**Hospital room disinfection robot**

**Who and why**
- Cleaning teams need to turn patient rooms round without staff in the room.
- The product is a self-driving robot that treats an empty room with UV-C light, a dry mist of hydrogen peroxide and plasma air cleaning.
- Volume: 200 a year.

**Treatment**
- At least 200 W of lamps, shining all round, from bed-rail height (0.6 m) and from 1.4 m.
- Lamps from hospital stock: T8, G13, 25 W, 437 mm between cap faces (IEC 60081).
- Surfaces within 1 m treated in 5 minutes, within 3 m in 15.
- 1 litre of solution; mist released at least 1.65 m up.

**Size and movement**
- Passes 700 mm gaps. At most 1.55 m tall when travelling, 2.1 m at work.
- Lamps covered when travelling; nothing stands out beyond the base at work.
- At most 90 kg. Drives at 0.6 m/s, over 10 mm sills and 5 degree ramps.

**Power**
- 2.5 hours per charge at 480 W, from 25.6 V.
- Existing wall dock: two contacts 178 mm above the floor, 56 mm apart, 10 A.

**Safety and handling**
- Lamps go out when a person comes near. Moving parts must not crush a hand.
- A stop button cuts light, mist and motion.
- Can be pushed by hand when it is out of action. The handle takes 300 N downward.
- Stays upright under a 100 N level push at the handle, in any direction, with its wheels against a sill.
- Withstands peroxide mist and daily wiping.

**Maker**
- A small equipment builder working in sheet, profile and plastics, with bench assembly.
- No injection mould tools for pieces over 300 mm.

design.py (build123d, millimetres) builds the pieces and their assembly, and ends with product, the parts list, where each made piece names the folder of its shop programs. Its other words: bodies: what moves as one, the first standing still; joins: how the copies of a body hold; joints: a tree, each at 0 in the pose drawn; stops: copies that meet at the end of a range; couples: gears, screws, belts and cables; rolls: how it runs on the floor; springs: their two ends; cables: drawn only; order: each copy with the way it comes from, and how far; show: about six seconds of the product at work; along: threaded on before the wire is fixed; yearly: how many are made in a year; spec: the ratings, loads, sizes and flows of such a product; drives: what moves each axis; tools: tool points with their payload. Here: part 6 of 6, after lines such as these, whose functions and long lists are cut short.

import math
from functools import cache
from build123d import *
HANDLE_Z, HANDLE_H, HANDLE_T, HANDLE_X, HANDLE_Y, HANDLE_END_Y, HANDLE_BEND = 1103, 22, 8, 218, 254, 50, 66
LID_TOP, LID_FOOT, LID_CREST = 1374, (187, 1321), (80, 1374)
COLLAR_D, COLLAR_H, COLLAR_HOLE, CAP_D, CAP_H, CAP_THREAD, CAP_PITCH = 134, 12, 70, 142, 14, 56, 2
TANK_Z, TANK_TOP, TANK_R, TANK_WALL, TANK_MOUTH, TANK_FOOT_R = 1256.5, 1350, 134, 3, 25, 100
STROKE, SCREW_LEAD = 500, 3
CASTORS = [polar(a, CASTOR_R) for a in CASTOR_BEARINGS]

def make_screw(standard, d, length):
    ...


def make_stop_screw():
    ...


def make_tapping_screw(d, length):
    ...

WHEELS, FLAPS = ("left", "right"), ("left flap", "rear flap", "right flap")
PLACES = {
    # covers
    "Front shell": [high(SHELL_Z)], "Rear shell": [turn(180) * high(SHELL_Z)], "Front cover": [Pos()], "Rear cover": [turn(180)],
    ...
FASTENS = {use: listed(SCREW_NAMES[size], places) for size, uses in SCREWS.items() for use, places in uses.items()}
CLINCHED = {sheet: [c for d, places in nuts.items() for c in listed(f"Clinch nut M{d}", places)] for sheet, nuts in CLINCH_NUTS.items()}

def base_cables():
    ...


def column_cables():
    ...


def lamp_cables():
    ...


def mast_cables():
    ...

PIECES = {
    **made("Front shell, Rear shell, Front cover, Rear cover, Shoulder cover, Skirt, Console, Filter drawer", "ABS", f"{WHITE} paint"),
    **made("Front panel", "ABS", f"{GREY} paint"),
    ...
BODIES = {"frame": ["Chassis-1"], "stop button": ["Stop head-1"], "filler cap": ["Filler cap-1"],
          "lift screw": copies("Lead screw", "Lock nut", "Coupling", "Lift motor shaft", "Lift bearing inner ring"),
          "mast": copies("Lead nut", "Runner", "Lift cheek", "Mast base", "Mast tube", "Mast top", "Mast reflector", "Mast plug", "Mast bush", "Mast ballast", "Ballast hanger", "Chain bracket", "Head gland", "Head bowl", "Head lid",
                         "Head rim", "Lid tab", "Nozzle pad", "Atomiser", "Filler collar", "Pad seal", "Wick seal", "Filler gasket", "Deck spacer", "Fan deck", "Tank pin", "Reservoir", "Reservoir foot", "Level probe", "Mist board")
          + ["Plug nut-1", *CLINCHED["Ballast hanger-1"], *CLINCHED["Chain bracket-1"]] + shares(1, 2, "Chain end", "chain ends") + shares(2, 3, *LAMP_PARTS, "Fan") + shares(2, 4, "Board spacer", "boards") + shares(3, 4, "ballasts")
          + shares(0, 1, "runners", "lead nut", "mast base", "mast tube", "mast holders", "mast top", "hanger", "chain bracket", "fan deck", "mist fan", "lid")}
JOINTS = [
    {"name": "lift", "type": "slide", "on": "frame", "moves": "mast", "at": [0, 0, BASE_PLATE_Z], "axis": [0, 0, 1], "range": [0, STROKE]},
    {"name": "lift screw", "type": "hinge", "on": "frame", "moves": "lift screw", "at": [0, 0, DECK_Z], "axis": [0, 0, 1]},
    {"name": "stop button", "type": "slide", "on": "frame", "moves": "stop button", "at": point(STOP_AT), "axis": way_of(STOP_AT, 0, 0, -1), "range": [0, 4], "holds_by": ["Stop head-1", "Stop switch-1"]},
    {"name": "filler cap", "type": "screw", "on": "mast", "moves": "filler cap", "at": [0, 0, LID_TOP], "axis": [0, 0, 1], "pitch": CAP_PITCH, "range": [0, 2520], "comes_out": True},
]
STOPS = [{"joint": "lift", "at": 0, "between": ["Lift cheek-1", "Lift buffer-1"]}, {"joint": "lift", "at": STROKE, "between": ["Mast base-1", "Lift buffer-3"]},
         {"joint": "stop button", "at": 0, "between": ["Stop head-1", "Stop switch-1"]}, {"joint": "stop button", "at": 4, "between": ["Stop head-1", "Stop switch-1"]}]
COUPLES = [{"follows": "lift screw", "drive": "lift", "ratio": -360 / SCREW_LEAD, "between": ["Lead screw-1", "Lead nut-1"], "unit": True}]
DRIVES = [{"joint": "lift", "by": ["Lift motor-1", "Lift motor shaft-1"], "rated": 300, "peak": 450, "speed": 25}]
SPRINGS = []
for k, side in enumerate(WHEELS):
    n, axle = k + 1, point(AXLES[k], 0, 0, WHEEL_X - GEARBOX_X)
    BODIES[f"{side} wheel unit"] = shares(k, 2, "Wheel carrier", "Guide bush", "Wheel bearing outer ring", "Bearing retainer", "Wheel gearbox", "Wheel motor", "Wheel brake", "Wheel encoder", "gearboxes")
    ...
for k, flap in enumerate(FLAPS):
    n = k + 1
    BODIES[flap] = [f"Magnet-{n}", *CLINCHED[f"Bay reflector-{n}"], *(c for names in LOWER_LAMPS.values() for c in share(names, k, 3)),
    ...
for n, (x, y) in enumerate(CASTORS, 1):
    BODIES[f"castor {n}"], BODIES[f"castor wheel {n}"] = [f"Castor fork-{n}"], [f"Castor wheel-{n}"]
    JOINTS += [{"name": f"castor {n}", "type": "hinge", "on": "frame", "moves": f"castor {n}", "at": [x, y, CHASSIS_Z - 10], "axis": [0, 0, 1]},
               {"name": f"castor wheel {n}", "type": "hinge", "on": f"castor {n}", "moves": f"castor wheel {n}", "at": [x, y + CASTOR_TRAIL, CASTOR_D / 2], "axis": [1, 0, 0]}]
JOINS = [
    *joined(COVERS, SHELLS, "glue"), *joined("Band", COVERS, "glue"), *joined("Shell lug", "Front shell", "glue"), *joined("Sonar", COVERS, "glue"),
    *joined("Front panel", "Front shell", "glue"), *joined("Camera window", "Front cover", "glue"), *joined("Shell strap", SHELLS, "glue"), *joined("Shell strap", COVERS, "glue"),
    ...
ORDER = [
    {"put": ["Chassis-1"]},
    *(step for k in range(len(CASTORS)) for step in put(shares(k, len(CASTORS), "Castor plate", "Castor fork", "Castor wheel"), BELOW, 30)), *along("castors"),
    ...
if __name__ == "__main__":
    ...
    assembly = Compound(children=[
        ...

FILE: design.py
        *[place * make_screw("ISO4762", 4, 16) for place in PLACES["Cap screw M4x16"]],  # Cap screw M4x16
        *[place * make_screw("ISO4762", 4, 55) for place in PLACES["Cap screw M4x55"]],  # Cap screw M4x55
        *[place * make_screw("ISO4762", 5, 35) for place in PLACES["Cap screw M5x35"]],  # Cap screw M5x35
        *[place * make_screw("ISO4762", 6, 40) for place in PLACES["Cap screw M6x40"]],  # Cap screw M6x40
        *[place * make_screw("ISO4762", 6, 45) for place in PLACES["Cap screw M6x45"]],  # Cap screw M6x45
        *[place * make_stop_screw() for place in PLACES["Hexagon screw M6x35"]],  # Hexagon screw M6x35
        *[place * make_screw("ISO10642", 4, 45) for place in PLACES["Countersunk screw M4x45"]],  # Countersunk screw M4x45
        *[place * make_screw("ISO10642", 5, 20) for place in PLACES["Countersunk screw M5x20"]],  # Countersunk screw M5x20
        *[place * make_screw("ISO4026", 4, 5) for place in PLACES["Set screw M4x5"]],  # Set screw M4x5
        *[place * make_tapping_screw(2.9, 9.5) for place in PLACES["Tapping screw 2.9x9.5"]],  # Tapping screw 2.9x9.5
        *[place * make_tapping_screw(4.8, 13) for place in PLACES["Tapping screw 4.8x13"]],  # Tapping screw 4.8x13
    ])

product = {
    "name": "UV-C, dry-mist and plasma disinfection robot",
    "yearly": 200,
    "pieces": PIECES,
    "bodies": BODIES,
    "joins": JOINS,
    "joints": JOINTS,
    "stops": STOPS,
    "couples": COUPLES,
    "springs": SPRINGS,
    "drives": DRIVES,
    "rolls": {"along": [0, -1, 0], "wheels": [*([f"{side} wheel", f"Tyre-{k + 1}"] for k, side in enumerate(WHEELS)), *([f"castor wheel {n}", f"Castor wheel-{n}"] for n in range(1, len(CASTORS) + 1))]},
    "tools": [{"on": "Reservoir-1", "at": [0, 0, TANK_Z + 20], "payload_kg": 1.1}],  # one litre of peroxide solution
    # Rails, all 25.6 V (29.2 V on charge) from the battery (40 A fuse and protection board) through the main switch to the power board (7 mm leads):
    #   logic 5 A for computer, router, lidar and light strips: the start button pulls its relay in and the controller holds it;
    #   wheels 15 A, motion 10 A and lamps 15 A, each with its fuse and relay, behind the contactor, which closes once they are precharged.
    #   The stop button (yellow) has two channels: one breaks the contactor's coil, the other the coils of those relays; mirror contact and rails are read back.
    #   Charge 10 A from the dock's studs through an ideal diode and a 15 A fuse: it needs no controller, and leaves the studs dead. 5 V 0.5 A comes from a regulator on each board.
    # Wheel driver (red supply, grey CAN and brake output): each wheel's motor (orange) and encoder (green), 15 A peak in all.
    # Power board: both brakes (black), fed by the driver or, for pushing, by the release switch, which also drops the wheels' relay; with no battery at all they slip at 100 N.
    #   Four sonars, two bumpers, two light strips, start button; CAN on to the lamp board and the motion board, and from there to computer and mist board.
    # Motion board: lift motor with encoder (bridge to 2.1 A, orange), its two limit sensors and the guard mat (yellow), three carrier motors (bridges 1 A) with two Hall sensors each,
    #   fan and plasma cell of each air unit (switches 2 A) and 24 V for the head; sensors (0.5 A), each air unit (1.5 A) and head (2 A) have resettable fuses.
    # Lamp board: a fuse, relay and shunt for each ballast (red, 2.3 A, 3.4 A for the mast); the relays' coils hang on the contacts of four radars (grey).
    #   Their leads carry CAN too: told the robot's speed and turn rate, they take walls and beds as still, and open for a person, or when these messages stop.
    #   From a ballast a white PTFE lead, 2 x 0.5 mm2 for 600 V, runs to each lamp holder. The energy chain carries 24 V and CAN only.
    # Mist board: nine atomisers (three bridges 1 A), head fan and level probe. Computer: lidar and router (blue), depth camera, air sensors and speaker.
    "cables": [*base_cables(), *column_cables(), *lamp_cables(), *mast_cables()],
    "order": ORDER,
    "show": [{"move": {flap: 180 for flap in FLAPS}, "seconds": 1}, {"move": {"roll": 500}, "seconds": 1.5}, {"move": {"lift": STROKE, **{flap: 0 for flap in FLAPS}}, "seconds": 2},
             {"light": True, "seconds": 0.5}, {"move": {"roll": 900}, "seconds": 1.5}],
    "spec": {"size": [None, None, LID_TOP + COLLAR_H + CAP_H], "grams": 79000, "volts": 25.6, "watts": 480, "run_hours": 2.5,
             "flows": [{"of": "peroxide solution", "bar": 0, "in": [0, 0, LID_TOP - 5], "out": [0, 0, TANK_Z + 20], "bore": 12}],  # poured through the filler
             "loads": [{"on": "Handle-1", "newtons": 300, "way": [0, 0, -1], "at": [0, HANDLE_Y, HANDLE_Z]}]},
}
